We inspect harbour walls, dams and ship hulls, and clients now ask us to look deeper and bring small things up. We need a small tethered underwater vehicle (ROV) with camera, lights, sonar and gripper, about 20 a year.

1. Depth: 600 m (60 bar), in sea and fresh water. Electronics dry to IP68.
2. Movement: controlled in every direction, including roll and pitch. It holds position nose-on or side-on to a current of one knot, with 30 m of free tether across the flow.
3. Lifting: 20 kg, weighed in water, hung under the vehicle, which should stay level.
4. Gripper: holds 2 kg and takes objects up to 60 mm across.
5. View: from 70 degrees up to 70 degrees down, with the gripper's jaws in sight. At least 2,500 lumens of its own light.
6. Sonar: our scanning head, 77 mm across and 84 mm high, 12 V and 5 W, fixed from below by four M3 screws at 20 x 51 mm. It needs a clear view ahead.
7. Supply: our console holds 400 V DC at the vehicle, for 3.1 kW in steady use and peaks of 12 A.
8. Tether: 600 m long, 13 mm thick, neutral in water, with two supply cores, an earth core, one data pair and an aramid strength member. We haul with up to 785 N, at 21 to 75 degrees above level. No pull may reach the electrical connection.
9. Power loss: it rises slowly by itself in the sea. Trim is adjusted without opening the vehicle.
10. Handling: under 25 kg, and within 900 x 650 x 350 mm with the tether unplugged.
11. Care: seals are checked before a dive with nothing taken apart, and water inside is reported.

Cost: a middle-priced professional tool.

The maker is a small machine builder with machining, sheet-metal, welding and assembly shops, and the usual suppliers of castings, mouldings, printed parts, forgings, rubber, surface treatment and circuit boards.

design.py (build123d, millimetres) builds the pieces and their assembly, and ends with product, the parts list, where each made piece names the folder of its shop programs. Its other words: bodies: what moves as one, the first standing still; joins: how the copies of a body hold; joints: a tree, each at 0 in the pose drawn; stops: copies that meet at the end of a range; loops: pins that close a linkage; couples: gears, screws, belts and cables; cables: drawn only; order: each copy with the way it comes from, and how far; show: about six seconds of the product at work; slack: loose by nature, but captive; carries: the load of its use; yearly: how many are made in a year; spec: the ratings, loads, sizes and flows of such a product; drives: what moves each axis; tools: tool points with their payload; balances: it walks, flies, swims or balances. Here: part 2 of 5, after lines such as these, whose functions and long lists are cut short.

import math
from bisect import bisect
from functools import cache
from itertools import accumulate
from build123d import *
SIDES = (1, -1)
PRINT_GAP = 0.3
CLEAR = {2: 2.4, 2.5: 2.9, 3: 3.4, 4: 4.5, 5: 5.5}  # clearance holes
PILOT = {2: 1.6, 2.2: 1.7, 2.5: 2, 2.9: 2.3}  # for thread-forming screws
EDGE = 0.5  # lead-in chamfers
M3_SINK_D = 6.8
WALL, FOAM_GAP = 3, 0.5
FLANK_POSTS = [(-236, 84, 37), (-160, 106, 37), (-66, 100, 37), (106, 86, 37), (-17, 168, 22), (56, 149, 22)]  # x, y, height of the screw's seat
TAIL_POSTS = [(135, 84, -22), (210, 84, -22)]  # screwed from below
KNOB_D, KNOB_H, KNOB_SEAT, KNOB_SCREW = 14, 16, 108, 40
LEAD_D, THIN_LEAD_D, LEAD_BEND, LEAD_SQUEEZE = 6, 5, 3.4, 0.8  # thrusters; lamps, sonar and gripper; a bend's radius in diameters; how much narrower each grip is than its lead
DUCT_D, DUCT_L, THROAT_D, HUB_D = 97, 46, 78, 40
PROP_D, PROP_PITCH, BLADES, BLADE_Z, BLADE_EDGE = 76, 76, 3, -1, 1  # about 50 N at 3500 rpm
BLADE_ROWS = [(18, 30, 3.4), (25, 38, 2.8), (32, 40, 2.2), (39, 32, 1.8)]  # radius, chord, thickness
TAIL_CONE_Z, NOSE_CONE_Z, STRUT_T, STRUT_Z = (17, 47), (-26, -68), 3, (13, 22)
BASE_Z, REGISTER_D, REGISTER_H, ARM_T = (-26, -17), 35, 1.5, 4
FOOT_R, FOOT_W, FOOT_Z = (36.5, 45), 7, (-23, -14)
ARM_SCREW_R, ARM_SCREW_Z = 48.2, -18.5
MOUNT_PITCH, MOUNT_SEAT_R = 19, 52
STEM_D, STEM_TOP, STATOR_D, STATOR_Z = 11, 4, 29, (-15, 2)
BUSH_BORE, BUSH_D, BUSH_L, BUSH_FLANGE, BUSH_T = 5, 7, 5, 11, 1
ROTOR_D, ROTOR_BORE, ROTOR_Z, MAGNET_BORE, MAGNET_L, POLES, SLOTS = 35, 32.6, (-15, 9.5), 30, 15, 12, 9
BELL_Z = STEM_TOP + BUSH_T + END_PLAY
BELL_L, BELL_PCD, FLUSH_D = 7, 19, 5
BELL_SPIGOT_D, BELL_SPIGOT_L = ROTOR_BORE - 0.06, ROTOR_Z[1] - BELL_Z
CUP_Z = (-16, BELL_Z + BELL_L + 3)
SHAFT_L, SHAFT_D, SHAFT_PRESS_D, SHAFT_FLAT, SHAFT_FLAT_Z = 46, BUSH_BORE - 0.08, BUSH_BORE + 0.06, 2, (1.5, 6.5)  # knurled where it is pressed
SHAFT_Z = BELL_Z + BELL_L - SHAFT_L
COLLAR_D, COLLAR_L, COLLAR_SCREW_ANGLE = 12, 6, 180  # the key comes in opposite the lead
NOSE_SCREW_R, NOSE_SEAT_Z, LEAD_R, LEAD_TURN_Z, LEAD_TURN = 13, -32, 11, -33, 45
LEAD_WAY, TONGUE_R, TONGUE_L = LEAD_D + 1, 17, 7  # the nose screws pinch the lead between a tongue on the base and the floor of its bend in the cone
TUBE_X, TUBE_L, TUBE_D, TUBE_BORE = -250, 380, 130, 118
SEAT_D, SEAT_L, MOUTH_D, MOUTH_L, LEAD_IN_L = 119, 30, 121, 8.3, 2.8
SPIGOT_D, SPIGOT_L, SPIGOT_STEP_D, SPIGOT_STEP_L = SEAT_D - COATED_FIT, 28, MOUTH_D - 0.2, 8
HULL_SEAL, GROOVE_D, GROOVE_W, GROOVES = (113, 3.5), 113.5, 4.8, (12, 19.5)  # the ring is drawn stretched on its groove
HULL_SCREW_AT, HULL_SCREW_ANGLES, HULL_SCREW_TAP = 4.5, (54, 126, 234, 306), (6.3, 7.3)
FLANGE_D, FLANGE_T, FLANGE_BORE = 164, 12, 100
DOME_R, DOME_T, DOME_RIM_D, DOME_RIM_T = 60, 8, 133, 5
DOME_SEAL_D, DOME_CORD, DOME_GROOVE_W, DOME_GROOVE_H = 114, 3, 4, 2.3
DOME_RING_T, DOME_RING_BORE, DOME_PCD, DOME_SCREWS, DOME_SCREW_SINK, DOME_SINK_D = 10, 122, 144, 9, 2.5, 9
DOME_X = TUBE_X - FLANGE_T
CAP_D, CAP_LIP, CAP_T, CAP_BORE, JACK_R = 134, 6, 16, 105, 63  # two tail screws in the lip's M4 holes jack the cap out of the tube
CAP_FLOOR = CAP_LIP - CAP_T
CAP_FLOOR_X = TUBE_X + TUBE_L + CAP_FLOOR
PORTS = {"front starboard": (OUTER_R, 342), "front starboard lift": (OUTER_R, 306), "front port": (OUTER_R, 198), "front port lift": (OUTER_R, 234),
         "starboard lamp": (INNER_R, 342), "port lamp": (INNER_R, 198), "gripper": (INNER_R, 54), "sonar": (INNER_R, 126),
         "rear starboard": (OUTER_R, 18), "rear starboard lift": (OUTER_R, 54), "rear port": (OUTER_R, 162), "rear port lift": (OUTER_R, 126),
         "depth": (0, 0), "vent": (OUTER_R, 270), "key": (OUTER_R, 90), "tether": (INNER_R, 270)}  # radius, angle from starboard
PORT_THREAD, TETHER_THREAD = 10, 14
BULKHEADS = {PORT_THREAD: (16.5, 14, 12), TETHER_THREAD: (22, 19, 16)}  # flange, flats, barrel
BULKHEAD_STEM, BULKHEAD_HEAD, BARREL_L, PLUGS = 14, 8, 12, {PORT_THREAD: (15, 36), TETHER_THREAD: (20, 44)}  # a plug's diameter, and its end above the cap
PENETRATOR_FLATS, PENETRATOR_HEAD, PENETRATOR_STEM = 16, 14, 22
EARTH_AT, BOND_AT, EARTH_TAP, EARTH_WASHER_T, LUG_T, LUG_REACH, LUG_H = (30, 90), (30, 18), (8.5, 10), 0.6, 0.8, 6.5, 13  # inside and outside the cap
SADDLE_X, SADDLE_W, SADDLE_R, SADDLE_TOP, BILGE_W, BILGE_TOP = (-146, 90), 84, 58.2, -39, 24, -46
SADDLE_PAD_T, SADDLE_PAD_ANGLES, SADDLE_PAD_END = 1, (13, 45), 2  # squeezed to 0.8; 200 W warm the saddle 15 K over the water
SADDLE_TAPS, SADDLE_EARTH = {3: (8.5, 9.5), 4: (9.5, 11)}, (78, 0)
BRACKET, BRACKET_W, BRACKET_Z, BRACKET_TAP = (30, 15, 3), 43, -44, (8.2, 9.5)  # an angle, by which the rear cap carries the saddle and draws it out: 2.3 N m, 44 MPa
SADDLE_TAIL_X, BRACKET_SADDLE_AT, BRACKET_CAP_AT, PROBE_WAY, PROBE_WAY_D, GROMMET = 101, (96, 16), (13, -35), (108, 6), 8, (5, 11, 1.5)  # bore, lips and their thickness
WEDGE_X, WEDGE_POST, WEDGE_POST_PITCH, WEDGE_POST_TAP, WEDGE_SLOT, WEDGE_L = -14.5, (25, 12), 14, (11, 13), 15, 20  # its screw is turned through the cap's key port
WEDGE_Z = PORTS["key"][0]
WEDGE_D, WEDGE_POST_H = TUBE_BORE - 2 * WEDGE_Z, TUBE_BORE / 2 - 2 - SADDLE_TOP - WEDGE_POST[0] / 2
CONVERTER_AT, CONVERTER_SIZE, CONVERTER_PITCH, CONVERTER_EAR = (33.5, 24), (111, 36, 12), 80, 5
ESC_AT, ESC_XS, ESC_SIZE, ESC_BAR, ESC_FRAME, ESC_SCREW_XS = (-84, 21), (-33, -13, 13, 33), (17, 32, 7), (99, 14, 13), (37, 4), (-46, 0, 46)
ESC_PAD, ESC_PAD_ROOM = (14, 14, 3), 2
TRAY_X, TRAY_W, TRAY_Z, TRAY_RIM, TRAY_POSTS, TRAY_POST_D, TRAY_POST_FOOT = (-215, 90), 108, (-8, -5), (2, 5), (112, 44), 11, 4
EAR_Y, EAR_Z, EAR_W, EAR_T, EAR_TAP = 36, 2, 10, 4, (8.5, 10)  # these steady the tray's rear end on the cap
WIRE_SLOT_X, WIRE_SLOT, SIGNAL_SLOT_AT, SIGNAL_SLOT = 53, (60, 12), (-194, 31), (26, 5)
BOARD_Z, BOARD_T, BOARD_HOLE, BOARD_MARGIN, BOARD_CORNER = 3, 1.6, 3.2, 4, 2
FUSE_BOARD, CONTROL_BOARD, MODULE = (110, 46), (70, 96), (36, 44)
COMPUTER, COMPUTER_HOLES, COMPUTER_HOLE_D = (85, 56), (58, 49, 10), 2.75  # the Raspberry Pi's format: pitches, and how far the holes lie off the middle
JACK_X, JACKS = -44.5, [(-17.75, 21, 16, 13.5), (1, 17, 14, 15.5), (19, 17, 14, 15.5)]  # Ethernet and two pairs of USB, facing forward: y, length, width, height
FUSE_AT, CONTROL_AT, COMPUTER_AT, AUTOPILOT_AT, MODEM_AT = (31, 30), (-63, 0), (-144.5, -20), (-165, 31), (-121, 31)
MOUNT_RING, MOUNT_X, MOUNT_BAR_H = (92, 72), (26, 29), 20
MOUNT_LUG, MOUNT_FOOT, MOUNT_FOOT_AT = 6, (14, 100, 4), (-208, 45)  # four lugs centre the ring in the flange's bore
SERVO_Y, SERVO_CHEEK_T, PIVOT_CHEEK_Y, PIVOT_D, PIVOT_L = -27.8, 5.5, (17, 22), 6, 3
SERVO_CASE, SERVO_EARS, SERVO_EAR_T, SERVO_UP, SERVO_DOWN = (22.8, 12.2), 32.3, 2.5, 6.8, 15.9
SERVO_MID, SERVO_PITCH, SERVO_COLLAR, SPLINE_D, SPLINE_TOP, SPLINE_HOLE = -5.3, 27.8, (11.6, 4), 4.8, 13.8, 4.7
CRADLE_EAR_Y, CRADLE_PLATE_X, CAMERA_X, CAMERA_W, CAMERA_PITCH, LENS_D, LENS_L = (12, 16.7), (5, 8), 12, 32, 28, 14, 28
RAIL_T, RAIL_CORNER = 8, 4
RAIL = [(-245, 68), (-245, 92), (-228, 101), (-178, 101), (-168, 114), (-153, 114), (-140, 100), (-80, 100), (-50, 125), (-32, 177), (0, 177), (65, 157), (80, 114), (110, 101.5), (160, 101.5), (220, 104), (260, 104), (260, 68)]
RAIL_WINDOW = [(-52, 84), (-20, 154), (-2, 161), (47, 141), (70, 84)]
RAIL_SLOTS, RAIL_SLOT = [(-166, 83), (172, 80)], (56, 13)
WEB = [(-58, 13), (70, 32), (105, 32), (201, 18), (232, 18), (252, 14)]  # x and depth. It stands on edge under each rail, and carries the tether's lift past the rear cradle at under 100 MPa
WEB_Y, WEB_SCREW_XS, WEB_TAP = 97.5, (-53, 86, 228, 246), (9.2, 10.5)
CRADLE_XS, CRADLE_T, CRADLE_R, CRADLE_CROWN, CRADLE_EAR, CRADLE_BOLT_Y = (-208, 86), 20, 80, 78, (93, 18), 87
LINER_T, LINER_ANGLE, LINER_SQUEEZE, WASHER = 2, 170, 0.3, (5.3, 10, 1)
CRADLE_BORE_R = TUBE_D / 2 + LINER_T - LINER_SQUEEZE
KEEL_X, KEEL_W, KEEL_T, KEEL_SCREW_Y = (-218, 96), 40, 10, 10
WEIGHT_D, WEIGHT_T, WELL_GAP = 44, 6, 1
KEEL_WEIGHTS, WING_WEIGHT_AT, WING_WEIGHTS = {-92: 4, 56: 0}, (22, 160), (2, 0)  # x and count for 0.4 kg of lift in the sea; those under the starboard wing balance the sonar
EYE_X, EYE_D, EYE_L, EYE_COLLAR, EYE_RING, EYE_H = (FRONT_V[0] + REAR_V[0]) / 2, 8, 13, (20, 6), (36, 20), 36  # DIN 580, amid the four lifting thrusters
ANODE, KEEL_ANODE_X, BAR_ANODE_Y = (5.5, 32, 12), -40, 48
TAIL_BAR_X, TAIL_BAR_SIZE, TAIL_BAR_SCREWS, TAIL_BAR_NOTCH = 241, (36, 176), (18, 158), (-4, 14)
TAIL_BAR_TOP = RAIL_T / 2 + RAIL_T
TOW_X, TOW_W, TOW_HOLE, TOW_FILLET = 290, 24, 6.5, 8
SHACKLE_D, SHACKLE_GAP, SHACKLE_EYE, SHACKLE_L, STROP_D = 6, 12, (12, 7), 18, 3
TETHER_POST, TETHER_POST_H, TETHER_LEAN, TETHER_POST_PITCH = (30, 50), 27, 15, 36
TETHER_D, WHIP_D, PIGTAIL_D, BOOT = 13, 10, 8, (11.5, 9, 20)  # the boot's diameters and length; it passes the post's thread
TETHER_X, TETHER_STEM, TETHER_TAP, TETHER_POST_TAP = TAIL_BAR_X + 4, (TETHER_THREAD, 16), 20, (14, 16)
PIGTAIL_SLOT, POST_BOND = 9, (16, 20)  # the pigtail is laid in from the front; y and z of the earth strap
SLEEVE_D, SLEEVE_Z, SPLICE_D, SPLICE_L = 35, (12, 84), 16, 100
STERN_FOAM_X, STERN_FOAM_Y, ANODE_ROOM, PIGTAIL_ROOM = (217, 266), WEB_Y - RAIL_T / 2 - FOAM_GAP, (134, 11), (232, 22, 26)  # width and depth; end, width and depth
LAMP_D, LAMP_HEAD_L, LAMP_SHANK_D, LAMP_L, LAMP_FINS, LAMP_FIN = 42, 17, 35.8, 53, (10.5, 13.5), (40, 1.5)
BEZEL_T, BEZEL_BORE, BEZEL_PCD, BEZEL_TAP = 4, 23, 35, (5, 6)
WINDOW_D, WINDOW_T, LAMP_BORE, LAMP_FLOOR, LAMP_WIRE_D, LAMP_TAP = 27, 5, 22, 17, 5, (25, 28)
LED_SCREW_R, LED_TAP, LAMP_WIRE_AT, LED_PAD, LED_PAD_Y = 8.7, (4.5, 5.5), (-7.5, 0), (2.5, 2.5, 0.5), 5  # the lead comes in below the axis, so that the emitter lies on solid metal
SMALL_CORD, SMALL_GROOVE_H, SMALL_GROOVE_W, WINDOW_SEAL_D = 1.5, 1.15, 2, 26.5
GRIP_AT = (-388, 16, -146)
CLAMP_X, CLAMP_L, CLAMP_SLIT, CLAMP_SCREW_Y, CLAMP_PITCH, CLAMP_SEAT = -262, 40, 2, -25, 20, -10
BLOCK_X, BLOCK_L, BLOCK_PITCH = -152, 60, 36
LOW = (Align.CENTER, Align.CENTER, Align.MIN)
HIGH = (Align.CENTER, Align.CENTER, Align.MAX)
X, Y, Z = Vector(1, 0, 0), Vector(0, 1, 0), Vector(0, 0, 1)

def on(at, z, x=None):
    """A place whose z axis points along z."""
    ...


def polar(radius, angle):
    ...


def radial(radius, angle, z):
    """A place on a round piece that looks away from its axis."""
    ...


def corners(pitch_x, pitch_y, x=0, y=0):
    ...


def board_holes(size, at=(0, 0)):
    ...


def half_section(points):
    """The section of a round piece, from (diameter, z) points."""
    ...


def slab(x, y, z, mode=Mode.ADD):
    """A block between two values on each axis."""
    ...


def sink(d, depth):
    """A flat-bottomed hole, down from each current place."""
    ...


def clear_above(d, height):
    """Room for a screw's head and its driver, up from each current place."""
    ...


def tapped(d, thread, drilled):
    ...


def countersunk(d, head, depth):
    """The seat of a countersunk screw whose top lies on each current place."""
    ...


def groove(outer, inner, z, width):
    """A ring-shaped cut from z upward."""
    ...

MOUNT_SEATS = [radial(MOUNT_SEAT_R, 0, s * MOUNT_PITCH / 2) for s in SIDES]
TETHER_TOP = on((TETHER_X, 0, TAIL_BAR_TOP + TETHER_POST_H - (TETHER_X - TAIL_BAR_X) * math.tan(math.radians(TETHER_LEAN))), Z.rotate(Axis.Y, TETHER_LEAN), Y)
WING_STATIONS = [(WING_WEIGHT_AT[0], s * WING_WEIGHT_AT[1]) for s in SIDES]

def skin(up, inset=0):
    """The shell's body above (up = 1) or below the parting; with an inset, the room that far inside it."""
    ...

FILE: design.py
def stern_foam_blank():
    with BuildPart() as foam:
        slab(STERN_FOAM_X, (-STERN_FOAM_Y, STERN_FOAM_Y), (-RAIL_T / 2, -150))
        add(skin(-1, WALL + FOAM_GAP), mode=Mode.INTERSECT)
    return foam.part


def make_stern_foam():  # bears the webs' weight; it lies in the lower tail behind the posts, and comes off with it
    (front, _), (end, width, depth) = STERN_FOAM_X, PIGTAIL_ROOM
    with BuildPart() as foam:
        add(stern_foam_blank())
        slab(STERN_FOAM_X, (-ANODE_ROOM[0] / 2, ANODE_ROOM[0] / 2), (0, -RAIL_T / 2 - ANODE_ROOM[1]), Mode.SUBTRACT)
        with BuildSketch(Plane.XY.offset(-RAIL_T / 2)):
            with Locations((front, 0)):
                SlotCenterToCenter(2 * (end - front), width)
        extrude(amount=-depth, mode=Mode.SUBTRACT)
    return foam.part


# ---------------------------------------------------------------- thruster

def ogive(radius, base, straight, tip):
    """The section of a cone with a short cylinder at its base."""
    with BuildSketch(Plane.XZ) as half:
        with BuildLine():
            Polyline((0, tip), (0, base), (radius, base), (radius, straight))
            Spline((radius, straight), (0, tip), tangents=[(0, tip - base), (-1, 0.25 * math.copysign(1, tip - base))], tangent_scalars=[1.3, 0.7])
        make_face()
    return half.sketch


ARM_ANGLES = (45, 135, 225, 315)
ARM_SEATS = [radial(ARM_SCREW_R, a, ARM_SCREW_Z) for a in ARM_ANGLES]
NOSE_SEATS = [on((0, s * NOSE_SCREW_R, NOSE_SEAT_Z), -Z) for s in SIDES]
BELL_SCREWS = [(s * BELL_PCD / 2, 0) for s in SIDES]
FLUSH_HOLES = [(0, s * BELL_PCD / 2) for s in SIDES]
BEND_R, PINCH = LEAD_BEND * LEAD_D, LEAD_D - LEAD_SQUEEZE
BEND_AT = Vector(LEAD_R + BEND_R, LEAD_TURN_Z + BEND_R * math.tan(math.radians(LEAD_TURN / 2)))  # the centre of the lead's bend: radius and z


def make_nozzle():
    outer, throat, end = DUCT_D / 2, THROAT_D / 2, DUCT_L / 2
    with BuildPart() as nozzle:
        with BuildSketch(Plane.XZ):
            with BuildLine():
                Polyline((outer - 4, end), (outer - 1, end), (outer, end - 1), (outer, 1 - end), (outer - 1, -end), (outer - 3, -end))
                RadiusArc((outer - 3, -end), (throat, -11), 14)
                Line((throat, -11), (throat, 8))
                RadiusArc((throat, 8), (outer - 4, end), 25)
            make_face()
        revolve(axis=Axis.Z)
        revolve(ogive(HUB_D / 2, TAIL_CONE_Z[0], TAIL_CONE_Z[0] + 5, TAIL_CONE_Z[1]), Axis.Z)
        with BuildSketch(Plane.XZ):
            Polygon((HUB_D / 2 - 3, TAIL_CONE_Z[0] + 0.5), (HUB_D / 2 + 2, TAIL_CONE_Z[0] + 0.5), (outer - 2, STRUT_Z[0] - 2), (outer - 2, STRUT_Z[1]), (HUB_D / 2 - 3, STRUT_Z[1] + 5), align=None)
        strut = extrude(amount=STRUT_T / 2, both=True, mode=Mode.PRIVATE)
        with PolarLocations(0, 4):
            add(strut)
        with Locations(*[radial(FOOT_R[1] + PRINT_GAP / 2, a, FOOT_Z[1]) for a in ARM_ANGLES]):
            Box(15, FOOT_W + PRINT_GAP, 12, align=(Align.MAX, Align.CENTER, Align.MAX), mode=Mode.SUBTRACT)
        with Locations(*ARM_SEATS):
            countersunk(2.5, 4.8, 5)
        with Locations(*[seat * Pos(0, 0, outer - MOUNT_SEAT_R + 0.1) for seat in MOUNT_SEATS]):
            sink(PILOT[2.9], 7.5)
    return nozzle.part


def make_stator_base():
    low, high = BASE_Z
    with BuildPart() as base:
        revolve(half_section([(0, low), (REGISTER_D, low), (REGISTER_D, low + REGISTER_H), (HUB_D, low + REGISTER_H), (HUB_D, high), (STEM_D + 3, high), (STEM_D + 3, STATOR_Z[0]),
                              (STEM_D - 0.1, STATOR_Z[0]), (STEM_D - 0.1, STEM_TOP - EDGE), (STEM_D - 1, STEM_TOP), (0, STEM_TOP)]), Axis.Z)
        with BuildPart(mode=Mode.PRIVATE) as arm:
            with BuildSketch(Plane.YZ.offset(HUB_D / 2 - 2)):
                with Locations((0, (low + REGISTER_H + high) / 2)):
                    SlotOverall(high - low - REGISTER_H - 0.5, ARM_T, rotation=90)
            with BuildSketch(Plane.YZ.offset(FOOT_R[0] + 1)):
                with Locations((0, ARM_SCREW_Z)):
                    SlotOverall(high - low - REGISTER_H - 0.5, ARM_T, rotation=90)
            loft()
            slab(FOOT_R, (-FOOT_W / 2, FOOT_W / 2), FOOT_Z)
            with Locations(radial(FOOT_R[1], 0, ARM_SCREW_Z)):
                sink(PILOT[2.5], 7.5)
        with PolarLocations(0, 4, ARM_ANGLES[0]):
            add(arm.part)
        Hole(BUSH_D / 2)
        with Locations((LEAD_R, 0)):
            Hole(LEAD_WAY / 2)
        with BuildSketch(Plane.XZ):  # the tongue
            with Locations((TONGUE_R, low)):
                Rectangle(TONGUE_R, TONGUE_L, align=Align.MAX)
            with Locations(BEND_AT):
                Circle(BEND_R - PINCH / 2, mode=Mode.INTERSECT)
        extrude(amount=LEAD_WAY / 2 - PRINT_GAP, both=True)
        with Locations(*NOSE_SEATS):
            sink(PILOT[2.9], 20)
    return base.part


def make_nose_cone():
    base, tip = NOSE_CONE_Z
    skirt = base + REGISTER_H - 0.2
    with BuildPart() as cone:
        revolve(ogive(HUB_D / 2, skirt, base - 10, tip), Axis.Z)
        with Locations((0, 0, skirt)):
            sink(REGISTER_D + PRINT_GAP, skirt - base)
            sink(COLLAR_D + 3, skirt - SHAFT_Z + 2)
        with BuildSketch(Plane.XZ):  # the lead's way out
            first, last = (BEND_AT - Vector(polar(BEND_R + PINCH / 2, angle)) for angle in (10, LEAD_TURN))
            with BuildLine():
                Polyline(first, (0, first.Y), (0, base), (TONGUE_R + PRINT_GAP, base), (TONGUE_R + PRINT_GAP, base - TONGUE_L - PRINT_GAP), (30, base - 19), (24, base - 26), last)
                RadiusArc(last, first, BEND_R + PINCH / 2)
            make_face()
        extrude(amount=LEAD_WAY / 2, both=True, mode=Mode.SUBTRACT)
        with Locations(*NOSE_SEATS):
            clear_above(6.2, 40)
            sink(CLEAR[3], 8)
    return cone.part


@cache
def make_propeller_right():
    with BuildPart() as blade:
        for radius, chord, thick in BLADE_ROWS:
            lean = math.degrees(math.atan(PROP_PITCH / (2 * math.pi * radius)))
            with BuildSketch(Plane((radius * 0.8 if radius < HUB_D / 2 else radius, 0, BLADE_Z), x_dir=Y.rotate(Axis.X, lean), z_dir=X)):
                with BuildLine():
                    for s in SIDES:
                        ThreePointArc((s * chord / 2, s * BLADE_EDGE / 2), (0, s * thick / 2), (-s * chord / 2, s * BLADE_EDGE / 2))
                        Line((-s * chord / 2, s * BLADE_EDGE / 2), (-s * chord / 2, -s * BLADE_EDGE / 2))
                make_face()
        loft()
        Cylinder(PROP_D / 2, DUCT_L, mode=Mode.INTERSECT)
    with BuildPart() as prop:
        with Locations((0, 0, CUP_Z[0])):
            Cylinder(HUB_D / 2, CUP_Z[1] - CUP_Z[0], align=LOW)
        fillet(prop.edges().sort_by(Axis.Z)[-1], 1)
        with PolarLocations(0, BLADES, 30):
            add(blade.part)
        with Locations((0, 0, BELL_Z + BELL_L)):
            sink(ROTOR_D + PRINT_GAP, DUCT_L)
        with Locations(*[(x, y, CUP_Z[1]) for x, y in BELL_SCREWS]):
            countersunk(3, M3_SINK_D, 5)
        with Locations(*FLUSH_HOLES):
            Hole(FLUSH_D / 2)
    return prop.part


def make_propeller_left():
    return mirror(make_propeller_right(), Plane.XZ)


BELL_OUT = [(BELL_SPIGOT_D - 0.6, 0), (BELL_SPIGOT_D, 0.3), (BELL_SPIGOT_D, BELL_SPIGOT_L), (ROTOR_D, BELL_SPIGOT_L), (ROTOR_D, BELL_L - 0.3), (ROTOR_D - 0.6, BELL_L)]


def make_rotor_bell():
    with BuildPart() as bell:
        revolve(half_section([*BELL_OUT, (BUSH_BORE, BELL_L), (BUSH_BORE, 0)]), Axis.Z)
        with Locations(*BELL_SCREWS):
            Hole(3 / 2)  # M3
        with Locations(*FLUSH_HOLES):
            Hole(FLUSH_D / 2)
    return bell.part


SHAFT_OUT = [(SHAFT_D - 0.6, 0), (SHAFT_D, 0.3), (SHAFT_D, SHAFT_L - BELL_L), (SHAFT_PRESS_D, SHAFT_L - BELL_L), (SHAFT_PRESS_D, SHAFT_L - 0.3), (SHAFT_PRESS_D - 0.6, SHAFT_L)]


def make_rotor_shaft():
    with BuildPart() as shaft:
        revolve(half_section([*SHAFT_OUT, (0, SHAFT_L), (0, 0)]), Axis.Z)
        slab((SHAFT_FLAT, 5), (-5, 5), SHAFT_FLAT_Z, Mode.SUBTRACT)
    return shaft.part


COLLAR_OUT = [(COLLAR_D - 0.6, 0), (COLLAR_D, 0.3), (COLLAR_D, COLLAR_L - 0.3), (COLLAR_D - 0.6, COLLAR_L)]


def make_shaft_collar():
    with BuildPart() as collar:
        revolve(half_section([*COLLAR_OUT, (BUSH_BORE, COLLAR_L), (BUSH_BORE, 0)]), Axis.Z)
        with Locations(radial(COLLAR_D / 2, 0, COLLAR_L / 2)):
            sink(3, COLLAR_D / 2)  # M3
    return collar.part


def make_stator():
    with BuildPart() as stator:
        with BuildSketch(Plane.XY.offset(STATOR_Z[0])):
            Circle(STATOR_D / 2)
            Circle(STEM_D / 2, mode=Mode.SUBTRACT)
            with PolarLocations(STATOR_D / 2, SLOTS, 180):
                Rectangle(8, 1.8, mode=Mode.SUBTRACT)
        extrude(amount=STATOR_Z[1] - STATOR_Z[0])
    return stator.part


def make_magnet_ring():
    with BuildPart() as ring:
        groove_z = ROTOR_Z[0] + 1
        revolve(half_section([(ROTOR_BORE, ROTOR_Z[0]), (ROTOR_D, ROTOR_Z[0]), (ROTOR_D, ROTOR_Z[1]), (ROTOR_BORE, ROTOR_Z[1])]), Axis.Z)
        with Locations((0, 0, groove_z)), PolarLocations(MAGNET_BORE / 2, POLES):
            Box(1.7, 6, MAGNET_L, align=(Align.MIN, Align.CENTER, Align.MIN))
    return ring.part


def make_shaft_bush():
    with BuildPart() as bush:
        revolve(half_section([(BUSH_BORE, BUSH_T), (BUSH_FLANGE, BUSH_T), (BUSH_FLANGE, 0), (BUSH_D, 0), (BUSH_D, BUSH_T - BUSH_L + EDGE), (BUSH_D - 0.6, BUSH_T - BUSH_L), (BUSH_BORE, BUSH_T - BUSH_L)]), Axis.Z)
    return bush.part


# ---------------------------------------------------------------- pressure hull

TUBE_MOUTH = [(MOUTH_D + 0.6, 0), (MOUTH_D, 0.3), (MOUTH_D, MOUTH_L), (SEAT_D, MOUTH_L + LEAD_IN_L), (SEAT_D, SEAT_L), (TUBE_BORE, SEAT_L + 1)]
SPIGOT = [(SPIGOT_D - 1, -SPIGOT_L), (SPIGOT_D, 1.5 - SPIGOT_L), (SPIGOT_D, -SPIGOT_STEP_L), (SPIGOT_STEP_D, 1 - SPIGOT_STEP_L), (SPIGOT_STEP_D, 0)]
SPIGOT_GROOVES = [(GROOVE_D, -at - GROOVE_W, GROOVE_W) for at in GROOVES]
TUBE_SCREWS = [radial(TUBE_D / 2, a, z) for z in (HULL_SCREW_AT, TUBE_L - HULL_SCREW_AT) for a in HULL_SCREW_ANGLES]
FLANGE_SCREWS = [radial(SPIGOT_STEP_D / 2, a, -HULL_SCREW_AT) for a in HULL_SCREW_ANGLES]
CAP_SCREWS = [radial(SPIGOT_STEP_D / 2, a + 90, -HULL_SCREW_AT) for a in HULL_SCREW_ANGLES]
DOME_HOLES = [polar(DOME_PCD / 2, k * 360 / DOME_SCREWS) for k in range(DOME_SCREWS)]
EAR_HOLES = [(s * EAR_Y, EAR_Z) for s in SIDES]
BRACKET_HOLES = [(s * BRACKET_CAP_AT[0], BRACKET_CAP_AT[1]) for s in SIDES]
JACK_HOLES = [(0, s * JACK_R) for s in SIDES]
PORT_HOLES = {thread: [polar(*at) for name, at in PORTS.items() if (name == "tether") == (thread == TETHER_THREAD)] for thread in BULKHEADS}


def make_hull_tube():
    with BuildPart() as tube:
        revolve(half_section([(TUBE_D, TUBE_L), (TUBE_D, 0), *TUBE_MOUTH, *[(d, TUBE_L - z) for d, z in TUBE_MOUTH[::-1]]]), Axis.Z)
        with Locations(*TUBE_SCREWS):
            sink(CLEAR[3], 8)
    return tube.part


FLANGE_OUT = [*SPIGOT, (FLANGE_D - 1, 0), (FLANGE_D, EDGE), (FLANGE_D, FLANGE_T - EDGE), (FLANGE_D - 1, FLANGE_T)]
FLANGE_IN = [(CAP_BORE + 1, -SPIGOT_L), (CAP_BORE, EDGE - SPIGOT_L), (CAP_BORE, -SPIGOT_STEP_L - 2.5), (FLANGE_BORE, -SPIGOT_STEP_L), (FLANGE_BORE, FLANGE_T - EDGE), (FLANGE_BORE + 1, FLANGE_T)]


def make_front_flange():
    with BuildPart() as flange:
        revolve(half_section(FLANGE_OUT + FLANGE_IN[::-1]), Axis.Z)
        for d, z, width in SPIGOT_GROOVES:
            groove(TUBE_D, d, z, width)
        groove(DOME_SEAL_D + 2 * DOME_GROOVE_W, DOME_SEAL_D, FLANGE_T - DOME_GROOVE_H, DOME_GROOVE_H)
        with Locations(*DOME_HOLES):
            Hole(4 / 2)  # M4
        with Locations(*FLANGE_SCREWS):
            tapped(3, *HULL_SCREW_TAP)
    return flange.part


CAP_OUT = [*SPIGOT, (CAP_D - 1, 0), (CAP_D, EDGE), (CAP_D, CAP_LIP - EDGE), (CAP_D - 1, CAP_LIP)]
CAP_IN = [(CAP_BORE + 1, -SPIGOT_L), (CAP_BORE, EDGE - SPIGOT_L), (CAP_BORE, CAP_FLOOR), (0, CAP_FLOOR), (0, CAP_LIP)]


def make_rear_cap():
    with BuildPart() as cap:
        revolve(half_section(CAP_OUT + CAP_IN[::-1]), Axis.Z)
        for d, z, width in SPIGOT_GROOVES:
            groove(TUBE_D, d, z, width)
        for thread, spots in [*PORT_HOLES.items(), (4, JACK_HOLES)]:
            with Locations(*spots):
                Hole(thread / 2)
        with Locations(*[on((x, y, CAP_FLOOR), -Z) for x, y in EAR_HOLES + BRACKET_HOLES]):
            tapped(4, *EAR_TAP)
        with Locations(on((*polar(*EARTH_AT), CAP_FLOOR), -Z), (*polar(*BOND_AT), CAP_LIP)):
            tapped(4, *EARTH_TAP)
        with Locations(*CAP_SCREWS):
            tapped(3, *HULL_SCREW_TAP)
    return cap.part


DOME_RING_OUT = [(FLANGE_D - 1, 0), (FLANGE_D, EDGE), (FLANGE_D, DOME_RING_T - 2), (FLANGE_D - 4, DOME_RING_T)]
DOME_RING_IN = [(DOME_RIM_D + 1.4, 0), (DOME_RIM_D + 0.4, EDGE), (DOME_RIM_D + 0.4, DOME_RIM_T), (DOME_RING_BORE, DOME_RIM_T), (DOME_RING_BORE, DOME_RING_T - 2), (DOME_RING_BORE + 4, DOME_RING_T)]


def make_dome_ring():
    with BuildPart() as ring:
        revolve(half_section(DOME_RING_OUT + DOME_RING_IN[::-1]), Axis.Z)
        with Locations(*[(x, y, DOME_RING_T) for x, y in DOME_HOLES]):
            CounterBoreHole(CLEAR[4] / 2, DOME_SINK_D / 2, DOME_SCREW_SINK)
    return ring.part


def make_dome():
    with BuildPart() as dome:
        Sphere(DOME_R, arc_size1=0, align=LOW)
        Cylinder(DOME_RIM_D / 2, DOME_RIM_T, align=LOW)
        Sphere(DOME_R - DOME_T, mode=Mode.SUBTRACT)
    return dome.part


def seal_groove(thread):
    groove(thread + 1 + 2 * SMALL_GROOVE_W, thread + 1, 0, SMALL_GROOVE_H)


def make_penetrator():
    with BuildPart() as body:
        with BuildSketch():
            RegularPolygon(PENETRATOR_FLATS / 2, 6, major_radius=False)
        extrude(amount=6)
        Cylinder(PENETRATOR_FLATS / 2 - 1.5, PENETRATOR_HEAD, align=LOW)
        chamfer(body.edges().sort_by(Axis.Z)[-1], 1)
        Cylinder(PORT_THREAD / 2, PENETRATOR_STEM, align=HIGH)
        seal_groove(PORT_THREAD)
        Hole(LEAD_D / 2 + 0.1)
    return body.part


def make_bulkhead(thread, barrel_l=BARREL_L):
    """A socket, sensor or plug that screws into the rear cap from outside."""
    flange, flats, barrel = BULKHEADS[thread]
    with BuildPart() as body:
        with BuildSketch():
            RegularPolygon(flats / 2, 6, major_radius=False)
        extrude(amount=BULKHEAD_HEAD)
        Cylinder(flange / 2, 3, align=LOW)
        Cylinder(barrel / 2, BULKHEAD_HEAD + barrel_l, align=LOW)
        chamfer(body.edges().sort_by(Axis.Z)[-1], EDGE)
        Cylinder(thread / 2, BULKHEAD_STEM, align=HIGH)
        seal_groove(thread)
    return body.part


def make_wet_plug(thread):
    (d, end), bore, mouth, floor = PLUGS[thread], BULKHEADS[thread][2] + 0.1, BULKHEAD_HEAD + 1, BULKHEAD_HEAD + BARREL_L
    with BuildPart() as plug:
        revolve(half_section([(bore, mouth), (d, mouth), (d, end - 10), (d - 3, end - 9), (d * 0.55, end), (0, end), (0, floor), (bore, floor)]), Axis.Z)
    return plug.part


def make_earth_lug():
    with BuildPart() as lug:
        with BuildSketch():
            Circle(4)
            Rectangle(LUG_REACH + 2, 4, align=(Align.MIN, Align.CENTER))
        extrude(amount=LUG_T)
        Hole(4.3 / 2)
        with Locations((LUG_REACH, 0, LUG_H)):
            Cylinder(2, LUG_H, align=HIGH)
            sink(2.6, 8)
    return lug.part


def make_o_ring(bore, cord):
    with BuildPart() as ring:
        Torus((bore + cord) / 2, cord / 2)
    return ring.part


# ---------------------------------------------------------------- electronics

TRAY_SCREWS = corners(*TRAY_POSTS, ESC_AT[0])
ESC_BARS = [(ESC_AT[0], s * ESC_AT[1]) for s in SIDES]
ESCS = [(x + dx, y) for x, y in ESC_BARS for dx in ESC_XS]
ESC_SCREWS = [(x + dx, y) for x, y in ESC_BARS for dx in ESC_SCREW_XS]
CONVERTER_SCREWS = corners(CONVERTER_PITCH, 2 * CONVERTER_AT[1], CONVERTER_AT[0])
WEDGE_POST_SCREWS = [(WEDGE_X + s * WEDGE_POST_PITCH / 2, 0) for s in SIDES]
BRACKET_SCREWS = [(BRACKET_SADDLE_AT[0], s * BRACKET_SADDLE_AT[1]) for s in SIDES]
MOUNT_SCREWS = [(MOUNT_FOOT_AT[0], s * MOUNT_FOOT_AT[1]) for s in SIDES]
FUSE_BOARDS = [(FUSE_AT[0], s * FUSE_AT[1]) for s in SIDES]
BOARDS = [*[(FUSE_BOARD, at) for at in FUSE_BOARDS], (CONTROL_BOARD, CONTROL_AT), (MODULE, AUTOPILOT_AT), (MODULE, MODEM_AT)]
BOARD_SCREWS = [p for size, at in BOARDS for p in board_holes(size, at)]
COMPUTER_SCREWS = [(COMPUTER_AT[0] + x, COMPUTER_AT[1] + y) for x, y in corners(*COMPUTER_HOLES)]
WEDGE_SEAT = on((WEDGE_POST[0] / 2, 0, WEDGE_Z - SADDLE_TOP), X)  # on the post
BRACKET_CORNER = on((CAP_FLOOR_X, 0, BRACKET_Z), Y, -X)
BRACKET_SEATS = [*[on((CAP_FLOOR_X - BRACKET[2], y, z), -X) for y, z in BRACKET_HOLES], *[on((x, y, BRACKET_Z + BRACKET[2]), Z) for x, y in BRACKET_SCREWS]]
PROBE_WAY_SEAT = on((*PROBE_WAY, BRACKET_Z + BRACKET[2]), Z)
SADDLE_STEP_X = CAP_FLOOR_X - BRACKET[0] - EDGE


def make_heat_saddle():
    with BuildPart() as saddle:
        with BuildSketch(Plane.YZ.offset(SADDLE_X[0])):
            Circle(SADDLE_R)
            with Locations((0, SADDLE_TOP)):
                Rectangle(SADDLE_W, SADDLE_R, align=(Align.CENTER, Align.MAX), mode=Mode.INTERSECT)
            with Locations((0, BILGE_TOP)):
                Rectangle(BILGE_W, SADDLE_R, align=(Align.CENTER, Align.MAX), mode=Mode.SUBTRACT)
        extrude(amount=SADDLE_TAIL_X - SADDLE_X[0])
        slab((SADDLE_STEP_X, SADDLE_TAIL_X), (-SADDLE_W, SADDLE_W), (BRACKET_Z, 0), Mode.SUBTRACT)
        with Locations(*[(x, y, BRACKET_Z) for x, y in BRACKET_SCREWS]):
            tapped(4, *BRACKET_TAP)
        for thread, spots in ((3, CONVERTER_SCREWS + ESC_SCREWS), (4, TRAY_SCREWS)):
            with Locations(*[(x, y, SADDLE_TOP) for x, y in spots]):
                tapped(thread, *SADDLE_TAPS[thread])
        with Locations(*WEDGE_POST_SCREWS):
            Hole(CLEAR[4] / 2)
        with Locations(SADDLE_EARTH):
            Hole(4 / 2)  # M4
    return saddle.part


def make_saddle_bracket():
    flat, upright, wall = BRACKET
    with BuildPart() as bracket:
        with BuildSketch():
            Rectangle(flat, wall, align=Align.MIN)
            Rectangle(wall, upright, align=Align.MIN)
        extrude(amount=BRACKET_W / 2, both=True)
        with Locations(*[BRACKET_CORNER.inverse() * seat for seat in BRACKET_SEATS]):
            sink(CLEAR[4], wall)
        with Locations(BRACKET_CORNER.inverse() * PROBE_WAY_SEAT):
            sink(PROBE_WAY_D, wall)
    return bracket.part


def make_grommet():  # for the leak probe's lead
    (bore, lips, lip), wall = GROMMET, BRACKET[2]
    with BuildPart() as grommet:
        revolve(half_section([(bore, lip), (lips, lip), (lips, 0), (PROBE_WAY_D, 0), (PROBE_WAY_D, -wall), (lips, -wall), (lips, -wall - lip), (bore, -wall - lip)]), Axis.Z)
    return grommet.part

def make_wedge_post():
    half = WEDGE_POST[0] / 2
    with BuildPart() as post:
        with BuildSketch(Plane.XZ):
            Polygon((-half, 0), (half, 0), (half, WEDGE_POST_H + half), (-half, WEDGE_POST_H - half), align=None)
        extrude(amount=WEDGE_POST[1] / 2, both=True)
        with Locations((0, 0, WEDGE_POST_H + half)):
            Box(WEDGE_POST[0], CLEAR[5], WEDGE_SLOT, align=HIGH, mode=Mode.SUBTRACT)  # the screw rises in it with the wedge
        with Locations(*[on((x - WEDGE_X, 0, 0), -Z) for x, _ in WEDGE_POST_SCREWS]):
            tapped(4, *WEDGE_POST_TAP)
    return post.part


def make_wedge():
    with BuildPart() as wedge:
        Cylinder(WEDGE_D / 2, WEDGE_L + WEDGE_D, align=LOW)
        Hole(5 / 2)  # M5
        split(bisect_by=Plane((0, 0, WEDGE_L), z_dir=X - Z))
    return wedge.part


def make_strip(bore, thickness, width, angle):
    """A soft strip that lies on a round face, evenly about +y."""
    with BuildPart() as strip:
        revolve(half_section([(bore, 0), (bore + 2 * thickness, 0), (bore + 2 * thickness, width), (bore, width)]).rotate(Axis.Z, 90 - angle / 2), Axis.Z, angle)
    return strip.part


def make_saddle_pad():
    return make_strip(2 * SADDLE_R, SADDLE_PAD_T, SADDLE_X[1] - SADDLE_X[0] - 2 * SADDLE_PAD_END, SADDLE_PAD_ANGLES[1] - SADDLE_PAD_ANGLES[0])


def make_board_tray():
    under, top = TRAY_Z
    with BuildPart() as tray:
        with BuildSketch(Plane.XY.offset(under)):
            with Locations((sum(TRAY_X) / 2, 0)):
                RectangleRounded(TRAY_X[1] - TRAY_X[0], TRAY_W, 3)
            with Locations((WIRE_SLOT_X, 0)):
                SlotOverall(*WIRE_SLOT, mode=Mode.SUBTRACT)
            with Locations(SIGNAL_SLOT_AT):
                SlotOverall(*SIGNAL_SLOT, rotation=90, mode=Mode.SUBTRACT)
            with Locations((WEDGE_X, 0)):
                Rectangle(WEDGE_POST[0] + 1, WEDGE_POST[1] + 1, mode=Mode.SUBTRACT)
            with Locations(CONTROL_AT):
                RectangleRounded(44, 70, 6, mode=Mode.SUBTRACT)
            with Locations(*FUSE_BOARDS):
                RectangleRounded(66, 24, 6, mode=Mode.SUBTRACT)
        extrude(amount=top - under)
        for s in SIDES:
            slab((SIGNAL_SLOT_AT[0], TRAY_X[1] - 3), (s * TRAY_W / 2, s * (TRAY_W / 2 - TRAY_RIM[0])), (top, top + TRAY_RIM[1]))
            ear = (s * EAR_Y - EAR_W / 2, s * EAR_Y + EAR_W / 2)
            slab((TRAY_X[1], CAP_FLOOR_X), ear, TRAY_Z)
            slab((CAP_FLOOR_X - EAR_T, CAP_FLOOR_X), ear, (top, EAR_Z + EAR_W / 2))
        with Locations(*[on((CAP_FLOOR_X, y, z), X) for y, z in EAR_HOLES]):
            sink(CLEAR[4], EAR_T)
        with Locations(*[(x, y, SADDLE_TOP) for x, y in TRAY_SCREWS]):
            Cylinder(TRAY_POST_D / 2, under - SADDLE_TOP, align=LOW)
        with Locations(*[(x, y, SADDLE_TOP + TRAY_POST_FOOT) for x, y in TRAY_SCREWS]):
            clear_above(TRAY_POST_D - 3.4, -SADDLE_TOP)
            sink(CLEAR[4], TRAY_POST_FOOT)
        for screw, spots in ((2.9, BOARD_SCREWS), (2.2, COMPUTER_SCREWS)):
            with Locations(*[(x, y, BOARD_Z) for x, y in spots]):
                Cylinder(screw + 0.6, BOARD_Z - top, align=HIGH)
                sink(PILOT[screw], BOARD_Z - under)
        with Locations(*[(x, y, top) for x, y in MOUNT_SCREWS]):
            Cylinder(3.5, 10, align=HIGH)
            sink(PILOT[2.9], 10)
    return tray.part


def make_controller_bar():
    with BuildPart() as bar:
        Box(*ESC_BAR, align=LOW)
        chamfer(bar.edges().filter_by(Axis.X).group_by(Axis.Z)[-1], 2)
        Box(ESC_BAR[0], *ESC_FRAME, align=LOW)
        with Locations(*[(x, 0) for x in ESC_XS]):
            Box(ESC_SIZE[0] + PRINT_GAP, ESC_SIZE[1] + PRINT_GAP, ESC_SIZE[2] + ESC_PAD_ROOM, align=LOW, mode=Mode.SUBTRACT)
        with Locations(*[(x, 0) for x in ESC_SCREW_XS]):
            Hole(CLEAR[3] / 2)
    return bar.part


def make_controller_pad():
    with BuildPart() as pad:
        Box(*ESC_PAD, align=HIGH)
    return pad.part


def make_speed_controller():
    with BuildPart() as esc:
        Box(*ESC_SIZE, align=LOW)
        fillet(esc.edges().filter_by(Axis.Y).group_by(Axis.Z)[-1], 1.5)
    return esc.part


def make_converter():
    with BuildPart() as brick:
        Box(*CONVERTER_SIZE, align=LOW)
        chamfer(brick.edges().filter_by(Axis.X).group_by(Axis.Z)[-1], 1)
        with Locations((0, 0, CONVERTER_SIZE[2])), GridLocations(CONVERTER_PITCH, 0, 2, 1):
            CounterBoreHole(CLEAR[3] / 2, 3.5, CONVERTER_SIZE[2] - CONVERTER_EAR)
    return brick.part


def make_board(size, parts=(), spots=None, hole=BOARD_HOLE):
    """A circuit board on its four holes; a bought one with its larger parts as (x, y, length, width, height)."""
    with BuildPart() as board:
        with BuildSketch():
            RectangleRounded(*size, BOARD_CORNER)
            with Locations(*spots or board_holes(size)):
                Circle(hole / 2, mode=Mode.SUBTRACT)
        extrude(amount=BOARD_T)
        for x, y, *box in parts:
            with Locations((x, y, BOARD_T)):
                Box(*box, align=LOW)
    return board.part


def make_fuse_board():
    return make_board(FUSE_BOARD)


def make_control_board():
    return make_board(CONTROL_BOARD)


def make_computer():
    jacks = [(JACK_X + length / 2, y, length, width, height) for y, length, width, height in JACKS]
    return make_board(COMPUTER, [*jacks, (13, -4, 22, 22, 8), (COMPUTER_HOLES[2], -COMPUTER_HOLES[1] / 2, 51, 5, 8.5)], corners(*COMPUTER_HOLES), COMPUTER_HOLE_D)


def make_autopilot():
    return make_board(MODULE, [(0, 0, 14, 14, 3), (14, 0, 5, 24, 6), (-14, 0, 5, 24, 6)])


def make_modem():
    return make_board(MODULE, [(-4, 2, 12, 12, 3), (10, 0, 12, 16, 12), (-12, -6, 8, 10, 9)])


def make_leak_probe():
    with BuildPart() as probe:
        Box(20, 8, 3, align=HIGH)
    return probe.part


# ---------------------------------------------------------------- camera head

SERVO_HOLES = [SERVO_MID + s * SERVO_PITCH / 2 for s in SIDES]


def make_camera_mount():
    foot_x, cheek_y = MOUNT_FOOT_AT[0] - DOME_X, SERVO_Y + SERVO_EAR_T
    with BuildPart() as mount:
        with BuildSketch(Plane.YZ.offset(MOUNT_X[0])):
            Circle(MOUNT_RING[0] / 2)
            Circle(MOUNT_RING[1] / 2, mode=Mode.SUBTRACT)
            Rectangle(MOUNT_RING[1] + 6, MOUNT_BAR_H)
        extrude(amount=MOUNT_X[1] - MOUNT_X[0])
        slab((-13, MOUNT_X[0]), (cheek_y, cheek_y + SERVO_CHEEK_T), (-MOUNT_BAR_H / 2, MOUNT_BAR_H / 2))
        with BuildSketch(Plane.XZ.offset(-PIVOT_CHEEK_Y[1])):
            Circle(6)
            Polygon((0, -6), (MOUNT_X[0], -MOUNT_BAR_H / 2), (MOUNT_X[0], MOUNT_BAR_H / 2), (0, 6), align=None)
        extrude(amount=PIVOT_CHEEK_Y[1] - PIVOT_CHEEK_Y[0])
        with Locations(on((0, PIVOT_CHEEK_Y[0], 0), -Y)):
            Cylinder(PIVOT_D / 2, PIVOT_L, align=LOW)
        chamfer(mount.edges(Select.LAST).filter_by(GeomType.CIRCLE).sort_by(Axis.Y)[0], EDGE)
        for angle in ARM_ANGLES:
            root, tip = MOUNT_RING[0] / 2 - 2, CAP_BORE / 2 - PRINT_GAP
            with BuildSketch(Plane((MOUNT_X[0], 0, 0), x_dir=X, z_dir=Z.rotate(Axis.X, angle))):
                Polygon((0, root), (MOUNT_LUG, root), (MOUNT_LUG, tip), (2, tip), (0, tip - 2), align=None)
            extrude(amount=MOUNT_LUG / 2, both=True)
        with BuildSketch(Plane.XY.offset(TRAY_Z[1])):
            with Locations((foot_x, 0)):
                RectangleRounded(*MOUNT_FOOT[:2], 3)
                Rectangle(foot_x - MOUNT_X[1], 60, align=(Align.MAX, Align.CENTER))
            with Locations(*[(foot_x, y) for _, y in MOUNT_SCREWS]):
                Circle(CLEAR[3] / 2, mode=Mode.SUBTRACT)
        extrude(amount=MOUNT_FOOT[2])
        with Locations(on((-SERVO_MID, cheek_y, 0), -Y, X)):
            Box(SERVO_CASE[0] + 0.5, SERVO_CASE[1] + 0.5, SERVO_CHEEK_T, align=HIGH, mode=Mode.SUBTRACT)
            with GridLocations(SERVO_PITCH, 0, 2, 1):
                sink(PILOT[2], SERVO_CHEEK_T)
    return mount.part


def make_camera_cradle():
    inner, outer = CRADLE_EAR_Y
    with BuildPart() as cradle:
        slab(CRADLE_PLATE_X, (-outer, outer), (-outer, outer))
        with BuildSketch(Plane.XZ.offset(inner), Plane.XZ.offset(-outer)):
            Circle(5.5)
            Polygon((0, -5.5), (CRADLE_PLATE_X[0], -8), (CRADLE_PLATE_X[0], 8), (0, 5.5), align=None)
        extrude(amount=outer - inner)
        with Locations(*[on((CAMERA_X, y, z), X) for y, z in corners(CAMERA_PITCH, CAMERA_PITCH)]):
            Cylinder(2.5, CAMERA_X - CRADLE_PLATE_X[1], align=HIGH)
            sink(PILOT[2], CAMERA_X - CRADLE_PLATE_X[0])
        with Locations(on((CAMERA_X, 0, 0), X)):
            sink(LENS_D + 2, CAMERA_X)
        with Locations(on((0, -outer, 0), -Y)):
            sink(SPLINE_HOLE, outer)  # the servo's 21-tooth spline cuts into it
        with Locations(on((0, outer, 0), Y)):
            sink(PIVOT_D + PRINT_GAP + 0.1, outer)
    return cradle.part


def make_camera():
    with BuildPart() as camera:
        Box(CAMERA_W, CAMERA_W, BOARD_T, align=HIGH)
        with GridLocations(CAMERA_PITCH, CAMERA_PITCH, 2, 2):
            Hole(CLEAR[2] / 2)
        Box(17, 17, 3, align=LOW)
        Cylinder(LENS_D / 2, LENS_L, align=LOW)
        with Locations((0, 0, LENS_L + 7)):
            Sphere(9, mode=Mode.SUBTRACT)
        with Locations((0, 0, -BOARD_T)):
            Box(10, 5, 3, align=HIGH)
    return camera.part


def make_servo_case():
    with BuildPart() as case:
        with Locations((SERVO_MID, 0, -SERVO_DOWN)):
            Box(*SERVO_CASE, SERVO_UP + SERVO_DOWN, align=LOW)
        with Locations((SERVO_MID, 0)):
            Box(SERVO_EARS, SERVO_CASE[1], SERVO_EAR_T, align=LOW)
            with GridLocations(SERVO_PITCH, 0, 2, 1):
                Hole(1)
        with Locations((0, 0, SERVO_UP + SERVO_COLLAR[1])):
            Cylinder(SERVO_COLLAR[0] / 2, SERVO_COLLAR[1], align=HIGH)
            sink(SPLINE_D + 0.2, 2)
    return case.part


def make_servo_output():
    with BuildPart() as output:
        with Locations((0, 0, SPLINE_TOP)):
            Cylinder(SPLINE_D / 2, SPLINE_TOP - SERVO_UP - SERVO_COLLAR[1] + 2, align=HIGH)
    return output.part


# ---------------------------------------------------------------- chassis

CRADLE_BOLTS = [(x, s * CRADLE_BOLT_Y) for x in CRADLE_XS for s in SIDES]
BAR_SCREWS = corners(*TAIL_BAR_SCREWS, TAIL_BAR_X)
WEB_SCREWS = [(x, s * WEB_Y) for s in SIDES for x in WEB_SCREW_XS]
WEB_HOLES = [on((x, 0, RAIL_T / 2), -Y) for x in WEB_SCREW_XS]
KEEL_SCREWS = [(x, s * KEEL_SCREW_Y) for x in CRADLE_XS for s in SIDES]
WEIGHT_SCREWS = [(x, 0) for x in KEEL_WEIGHTS]
KEEL_ANODES, BAR_ANODES = [(KEEL_ANODE_X, 0)], [(TAIL_BAR_X, s * BAR_ANODE_Y) for s in SIDES]
BEAM_SCREWS = [(BLOCK_X + s * BLOCK_PITCH / 2, 0) for s in SIDES]
CLAMP_SCREWS = [(CLAMP_X + s * CLAMP_PITCH / 2, GRIP_AT[1] + CLAMP_SCREW_Y) for s in SIDES]
POST_SCREWS = [(TAIL_BAR_X, s * TETHER_POST_PITCH / 2) for s in SIDES]


def holes(spots, d):
    with Locations(*spots):
        Circle(d / 2, mode=Mode.SUBTRACT)


def make_side_rail():
    with BuildPart() as rail:
        with BuildSketch() as plan:
            Polygon(*RAIL[::-1], align=None)
            Polygon(*RAIL_WINDOW[::-1], align=None, mode=Mode.SUBTRACT)
            fillet(plan.vertices(), RAIL_CORNER)
            with Locations(*RAIL_SLOTS):
                SlotOverall(*RAIL_SLOT, mode=Mode.SUBTRACT)
            holes([p[:2] for p in FLANK_POSTS + TAIL_POSTS] + WEB_SCREWS, CLEAR[4])
            holes(CRADLE_BOLTS, CLEAR[5])
            holes(BAR_SCREWS + WING_STATIONS, 5)  # M5
        extrude(amount=RAIL_T)
    return rail.part


def make_rail_web():
    with BuildPart() as web:
        with BuildSketch() as side:
            Polygon((WEB[0][0], 0), (WEB[-1][0], 0), *WEB[::-1], align=None)
            fillet([v for v in side.vertices() if v.Y > 0], RAIL_CORNER)
        extrude(amount=RAIL_T)
        with Locations(*WEB_HOLES):
            tapped(4, *WEB_TAP)
    return web.part


def make_tail_bar():
    """It takes the tether's pull by a tongue, and leads the pigtail down through a notch."""
    rear = TAIL_BAR_X + TAIL_BAR_SIZE[0] / 2
    with BuildPart() as bar:
        with BuildSketch() as plan:
            with Locations((TAIL_BAR_X, 0)):
                RectangleRounded(*TAIL_BAR_SIZE, 4)
            with Locations(((TAIL_BAR_X + TOW_X) / 2, 0)):
                SlotCenterToCenter(TOW_X - TAIL_BAR_X, TOW_W)
            fillet([v for v in plan.vertices() if abs(v.X - rear) < 0.01 and abs(v.Y) < TOW_W], TOW_FILLET)
            with Locations((TAIL_BAR_X + TAIL_BAR_NOTCH[0] - 10, 0)):
                SlotCenterToCenter(20, TAIL_BAR_NOTCH[1], mode=Mode.SUBTRACT)
            fillet([v for v in plan.vertices().group_by(Axis.X)[0] if abs(v.Y) < TOW_W], 3)
            holes(BAR_SCREWS + POST_SCREWS, CLEAR[5])
            holes(BAR_ANODES, 5)  # M5
            holes([(TOW_X, 0)], TOW_HOLE)
        extrude(amount=RAIL_T)
    return bar.part


SHACKLE_R = (SHACKLE_GAP + SHACKLE_EYE[1]) / 2


def make_shackle():
    with BuildPart() as shackle:
        with BuildLine(Plane.XZ) as bow:
            Line((0, SHACKLE_R), (SHACKLE_L, SHACKLE_R))
            ThreePointArc((SHACKLE_L, SHACKLE_R), (SHACKLE_L + SHACKLE_R, 0), (SHACKLE_L, -SHACKLE_R))
            Line((SHACKLE_L, -SHACKLE_R), (0, -SHACKLE_R))
        with BuildSketch(Plane((0, 0, SHACKLE_R), z_dir=X)):
            Circle(SHACKLE_D / 2)
        sweep(path=bow.wire())
        with Locations(*[(0, 0, s * SHACKLE_R) for s in SIDES]):
            Cylinder(SHACKLE_EYE[0] / 2, SHACKLE_EYE[1])
        Hole(SHACKLE_D / 2)
    return shackle.part


def make_shackle_pin():  # tightens with its collar on the shackle's eye, and is moused with wire
    end = SHACKLE_GAP / 2 + SHACKLE_EYE[1]
    with BuildPart() as pin:
        revolve(half_section([(0, -end), (SHACKLE_D - 1, -end), (SHACKLE_D, EDGE - end), (SHACKLE_D, end), (SHACKLE_D + 3, end), (SHACKLE_D + 3, end + 2), (0, end + 2)]), Axis.Z)
        with BuildSketch(Plane.XZ):
            with Locations((0, end + 5)):
                Circle(SHACKLE_D / 2 + 1.5)
                Circle(1.25, mode=Mode.SUBTRACT)
        extrude(amount=1.5, both=True)
    return pin.part


def make_payload_eye():
    (collar, height), (outer, inner) = EYE_COLLAR, EYE_RING
    with BuildPart() as bolt:
        revolve(half_section([*shank(EYE_D, EYE_L), (EYE_D, 0), (collar, 0), (collar, 0.45 * height), (EYE_D / 2, height), (0, height)]), Axis.Z)
        with Locations(on((0, 0, EYE_H - outer / 2), Y)):
            Torus((outer + inner) / 4, (outer - inner) / 4)
    return bolt.part


def make_keel():
    with BuildPart() as keel:
        with BuildSketch():
            with Locations((sum(KEEL_X) / 2, 0)):
                RectangleRounded(KEEL_X[1] - KEEL_X[0], KEEL_W, 4)
            holes(KEEL_SCREWS, CLEAR[5])
            holes(WEIGHT_SCREWS + KEEL_ANODES + BEAM_SCREWS, 5)  # M5
            holes([(EYE_X, 0)], EYE_D)  # M8
        extrude(amount=KEEL_T)
    return keel.part


def make_trim_weight():
    return make_ring(CLEAR[5], WEIGHT_D, WEIGHT_T)


def cradle_outline():
    with BuildSketch() as outline:
        Circle(CRADLE_R)
        Rectangle(2 * CRADLE_EAR[0], 2 * CRADLE_EAR[1])
        with Locations((0, RAIL_T / 2)):
            Rectangle(3 * CRADLE_R, CRADLE_CROWN - RAIL_T / 2, align=(Align.CENTER, Align.MIN), mode=Mode.INTERSECT)
        fillet([v for v in outline.vertices() if abs(v.Y - CRADLE_EAR[1]) < 0.01 and abs(v.X) < CRADLE_R], 4.5)
        Circle(CRADLE_BORE_R, mode=Mode.SUBTRACT)
    return outline.sketch


CRADLE_EAR_HOLES = [on((s * CRADLE_BOLT_Y, CRADLE_EAR[1], CRADLE_T / 2), Y) for s in SIDES]
CRADLE_CROWN_HOLES = [on((x, CRADLE_CROWN, CRADLE_T / 2), Y) for x in (-KEEL_SCREW_Y, 0, KEEL_SCREW_Y)]


def make_cradle():
    with BuildPart() as cradle:
        extrude(cradle_outline(), CRADLE_T)
        with Locations(*CRADLE_EAR_HOLES):
            sink(CLEAR[5], CRADLE_EAR[1])
        with Locations(*CRADLE_CROWN_HOLES):
            sink(5, 20)  # M5
    return cradle.part


def make_cradle_liner():
    return make_strip(TUBE_D, LINER_T, CRADLE_T, LINER_ANGLE)


POST_FOOT = Pos(TAIL_BAR_X, 0, TAIL_BAR_TOP)
POST_BOND_SEAT = on((-TETHER_POST[0] / 2, *POST_BOND), -X, -Z)


def make_tether_post():
    slope = TETHER_POST[0] / 2 * math.tan(math.radians(TETHER_LEAN))
    with BuildPart() as post:
        with BuildSketch(Plane.XZ):
            Polygon((-TETHER_POST[0] / 2, 0), (TETHER_POST[0] / 2, 0), (TETHER_POST[0] / 2, TETHER_POST_H - slope), (-TETHER_POST[0] / 2, TETHER_POST_H + slope), align=None)
        extrude(amount=TETHER_POST[1] / 2, both=True)
        with Locations(POST_FOOT.inverse() * TETHER_TOP):
            tapped(TETHER_STEM[0], TETHER_TAP, 2 * TETHER_POST_H)
        with Locations(*[on((0, y, 0), -Z) for _, y in POST_SCREWS]):
            tapped(5, *TETHER_POST_TAP)
        with Locations(POST_BOND_SEAT):
            tapped(4, *EARTH_TAP)
        slab((-TETHER_POST[0], 0), (-PIGTAIL_SLOT / 2, PIGTAIL_SLOT / 2), (0, 2 * TETHER_POST_H), Mode.SUBTRACT)
    return post.part


def make_tether_socket():  # an in-line receptacle: its contacts are potted, and a rubber boot is moulded over its back and the pigtail's jacket
    with BuildPart() as socket:
        with BuildSketch():
            RegularPolygon(12, 6, major_radius=False)
        extrude(amount=SLEEVE_Z[0])
        Cylinder(11, 34, align=LOW)
        Cylinder(TETHER_STEM[0] / 2, TETHER_STEM[1], align=HIGH)
        with Locations((0, 0, -TETHER_STEM[1])):
            Cone(BOOT[1] / 2, BOOT[0] / 2, BOOT[2], align=HIGH)
    return socket.part


def make_tether_plug():
    low, high = SLEEVE_Z
    with BuildPart() as plug:
        revolve(half_section([(22.1, low), (SLEEVE_D, low), (SLEEVE_D, high - 4), (SLEEVE_D - 8, high), (16, high), (12, high + 12), (0, high + 12), (0, 34), (22.1, 34)]), Axis.Z)
        with Locations((0, 0, low + 20)), PolarLocations(SLEEVE_D / 2 + 1.5, 8):
            Cylinder(2.5, high, align=LOW, mode=Mode.SUBTRACT)
    return plug.part


def make_spine_knob():
    with BuildPart() as knob:
        Cylinder(KNOB_D / 2, KNOB_H, align=LOW)
        chamfer(knob.edges().sort_by(Axis.Z)[-1], 1)
        Cylinder(5 / 2, KNOB_SCREW, align=HIGH)
    return knob.part


# ---------------------------------------------------------------- lamp and sonar

LAMP_OUT = [(LAMP_SHANK_D - 1, -LAMP_L), (LAMP_SHANK_D, EDGE - LAMP_L), (LAMP_SHANK_D, -LAMP_HEAD_L), (LAMP_D, -LAMP_HEAD_L), (LAMP_D, 0)]
LAMP_IN = [(0, -LAMP_FLOOR), (LAMP_BORE, -LAMP_FLOOR), (LAMP_BORE, -WINDOW_T), (WINDOW_D + 0.1, -WINDOW_T), (WINDOW_D + 0.1, -0.3), (WINDOW_D + 0.7, 0)]
LAMP_GROOVES = [(LAMP_FIN[0], -at - LAMP_FIN[1], LAMP_FIN[1]) for at in LAMP_FINS]
WINDOW_GROOVE = (WINDOW_D + 2 * SMALL_GROOVE_H, -(WINDOW_T + SMALL_GROOVE_W) / 2, SMALL_GROOVE_W)
BEZEL_HOLES = [polar(BEZEL_PCD / 2, a) for a in (45, 135, 225, 315)]
LED_HOLES = [(0, s * LED_SCREW_R) for s in SIDES]
LAMP_PORT = on((*LAMP_WIRE_AT, -LAMP_L), -Z, X)
BEZEL_OUT = [(LAMP_D, 0), (LAMP_D, BEZEL_T - EDGE), (LAMP_D - 1, BEZEL_T)]
BEZEL_IN = [(BEZEL_BORE, 0), (BEZEL_BORE, BEZEL_T - 2), (BEZEL_BORE + 4, BEZEL_T)]


def make_lamp_body():
    with BuildPart() as body:
        revolve(half_section([*LAMP_OUT, *LAMP_IN[::-1], (0, -LAMP_L)]), Axis.Z)
        for d, z, width in LAMP_GROOVES:
            groove(LAMP_D + 1, d, z, width)
        groove(WINDOW_GROOVE[0], LAMP_BORE, *WINDOW_GROOVE[1:])
        with Locations(LAMP_PORT):
            tapped(PORT_THREAD, *LAMP_TAP)
            sink(LAMP_WIRE_D, LAMP_L - LAMP_FLOOR)
        with Locations(*BEZEL_HOLES):
            tapped(2.5, *BEZEL_TAP)
        with Locations(*[(x, y, -LAMP_FLOOR) for x, y in LED_HOLES]):
            tapped(2, *LED_TAP)
    return body.part


def make_lamp_bezel():
    with BuildPart() as bezel:
        revolve(half_section(BEZEL_OUT + BEZEL_IN[::-1]), Axis.Z)
        with Locations(*BEZEL_HOLES):
            Hole(CLEAR[2.5] / 2)
    return bezel.part


def make_lamp_window():
    with BuildPart() as window:
        Cylinder(WINDOW_D / 2, WINDOW_T, align=HIGH)
        chamfer(window.edges().filter_by(GeomType.CIRCLE), 0.3)
    return window.part


def make_led_module():  # screwed down in heat paste; the two wires come up through the notch in its rim and are soldered to the pads beside it
    with BuildPart() as led:
        Cylinder(LAMP_BORE / 2 - 0.2, BOARD_T, align=LOW)
        Cylinder(3.5, BOARD_T + 3, align=LOW)
        fillet(led.edges().sort_by(Axis.Z)[-1], 2.5)
        with Locations(*LED_HOLES):
            Hole(CLEAR[2] / 2)
        with BuildSketch():
            with Locations((LAMP_WIRE_AT[0] - LAMP_WIRE_D / 2, 0)):
                SlotCenterToCenter(LAMP_WIRE_D, LAMP_WIRE_D)
        extrude(amount=BOARD_T, mode=Mode.SUBTRACT)
        with Locations(*[(LAMP_WIRE_AT[0], s * LED_PAD_Y, BOARD_T) for s in SIDES]):
            Box(*LED_PAD, align=LOW)
    return led.part
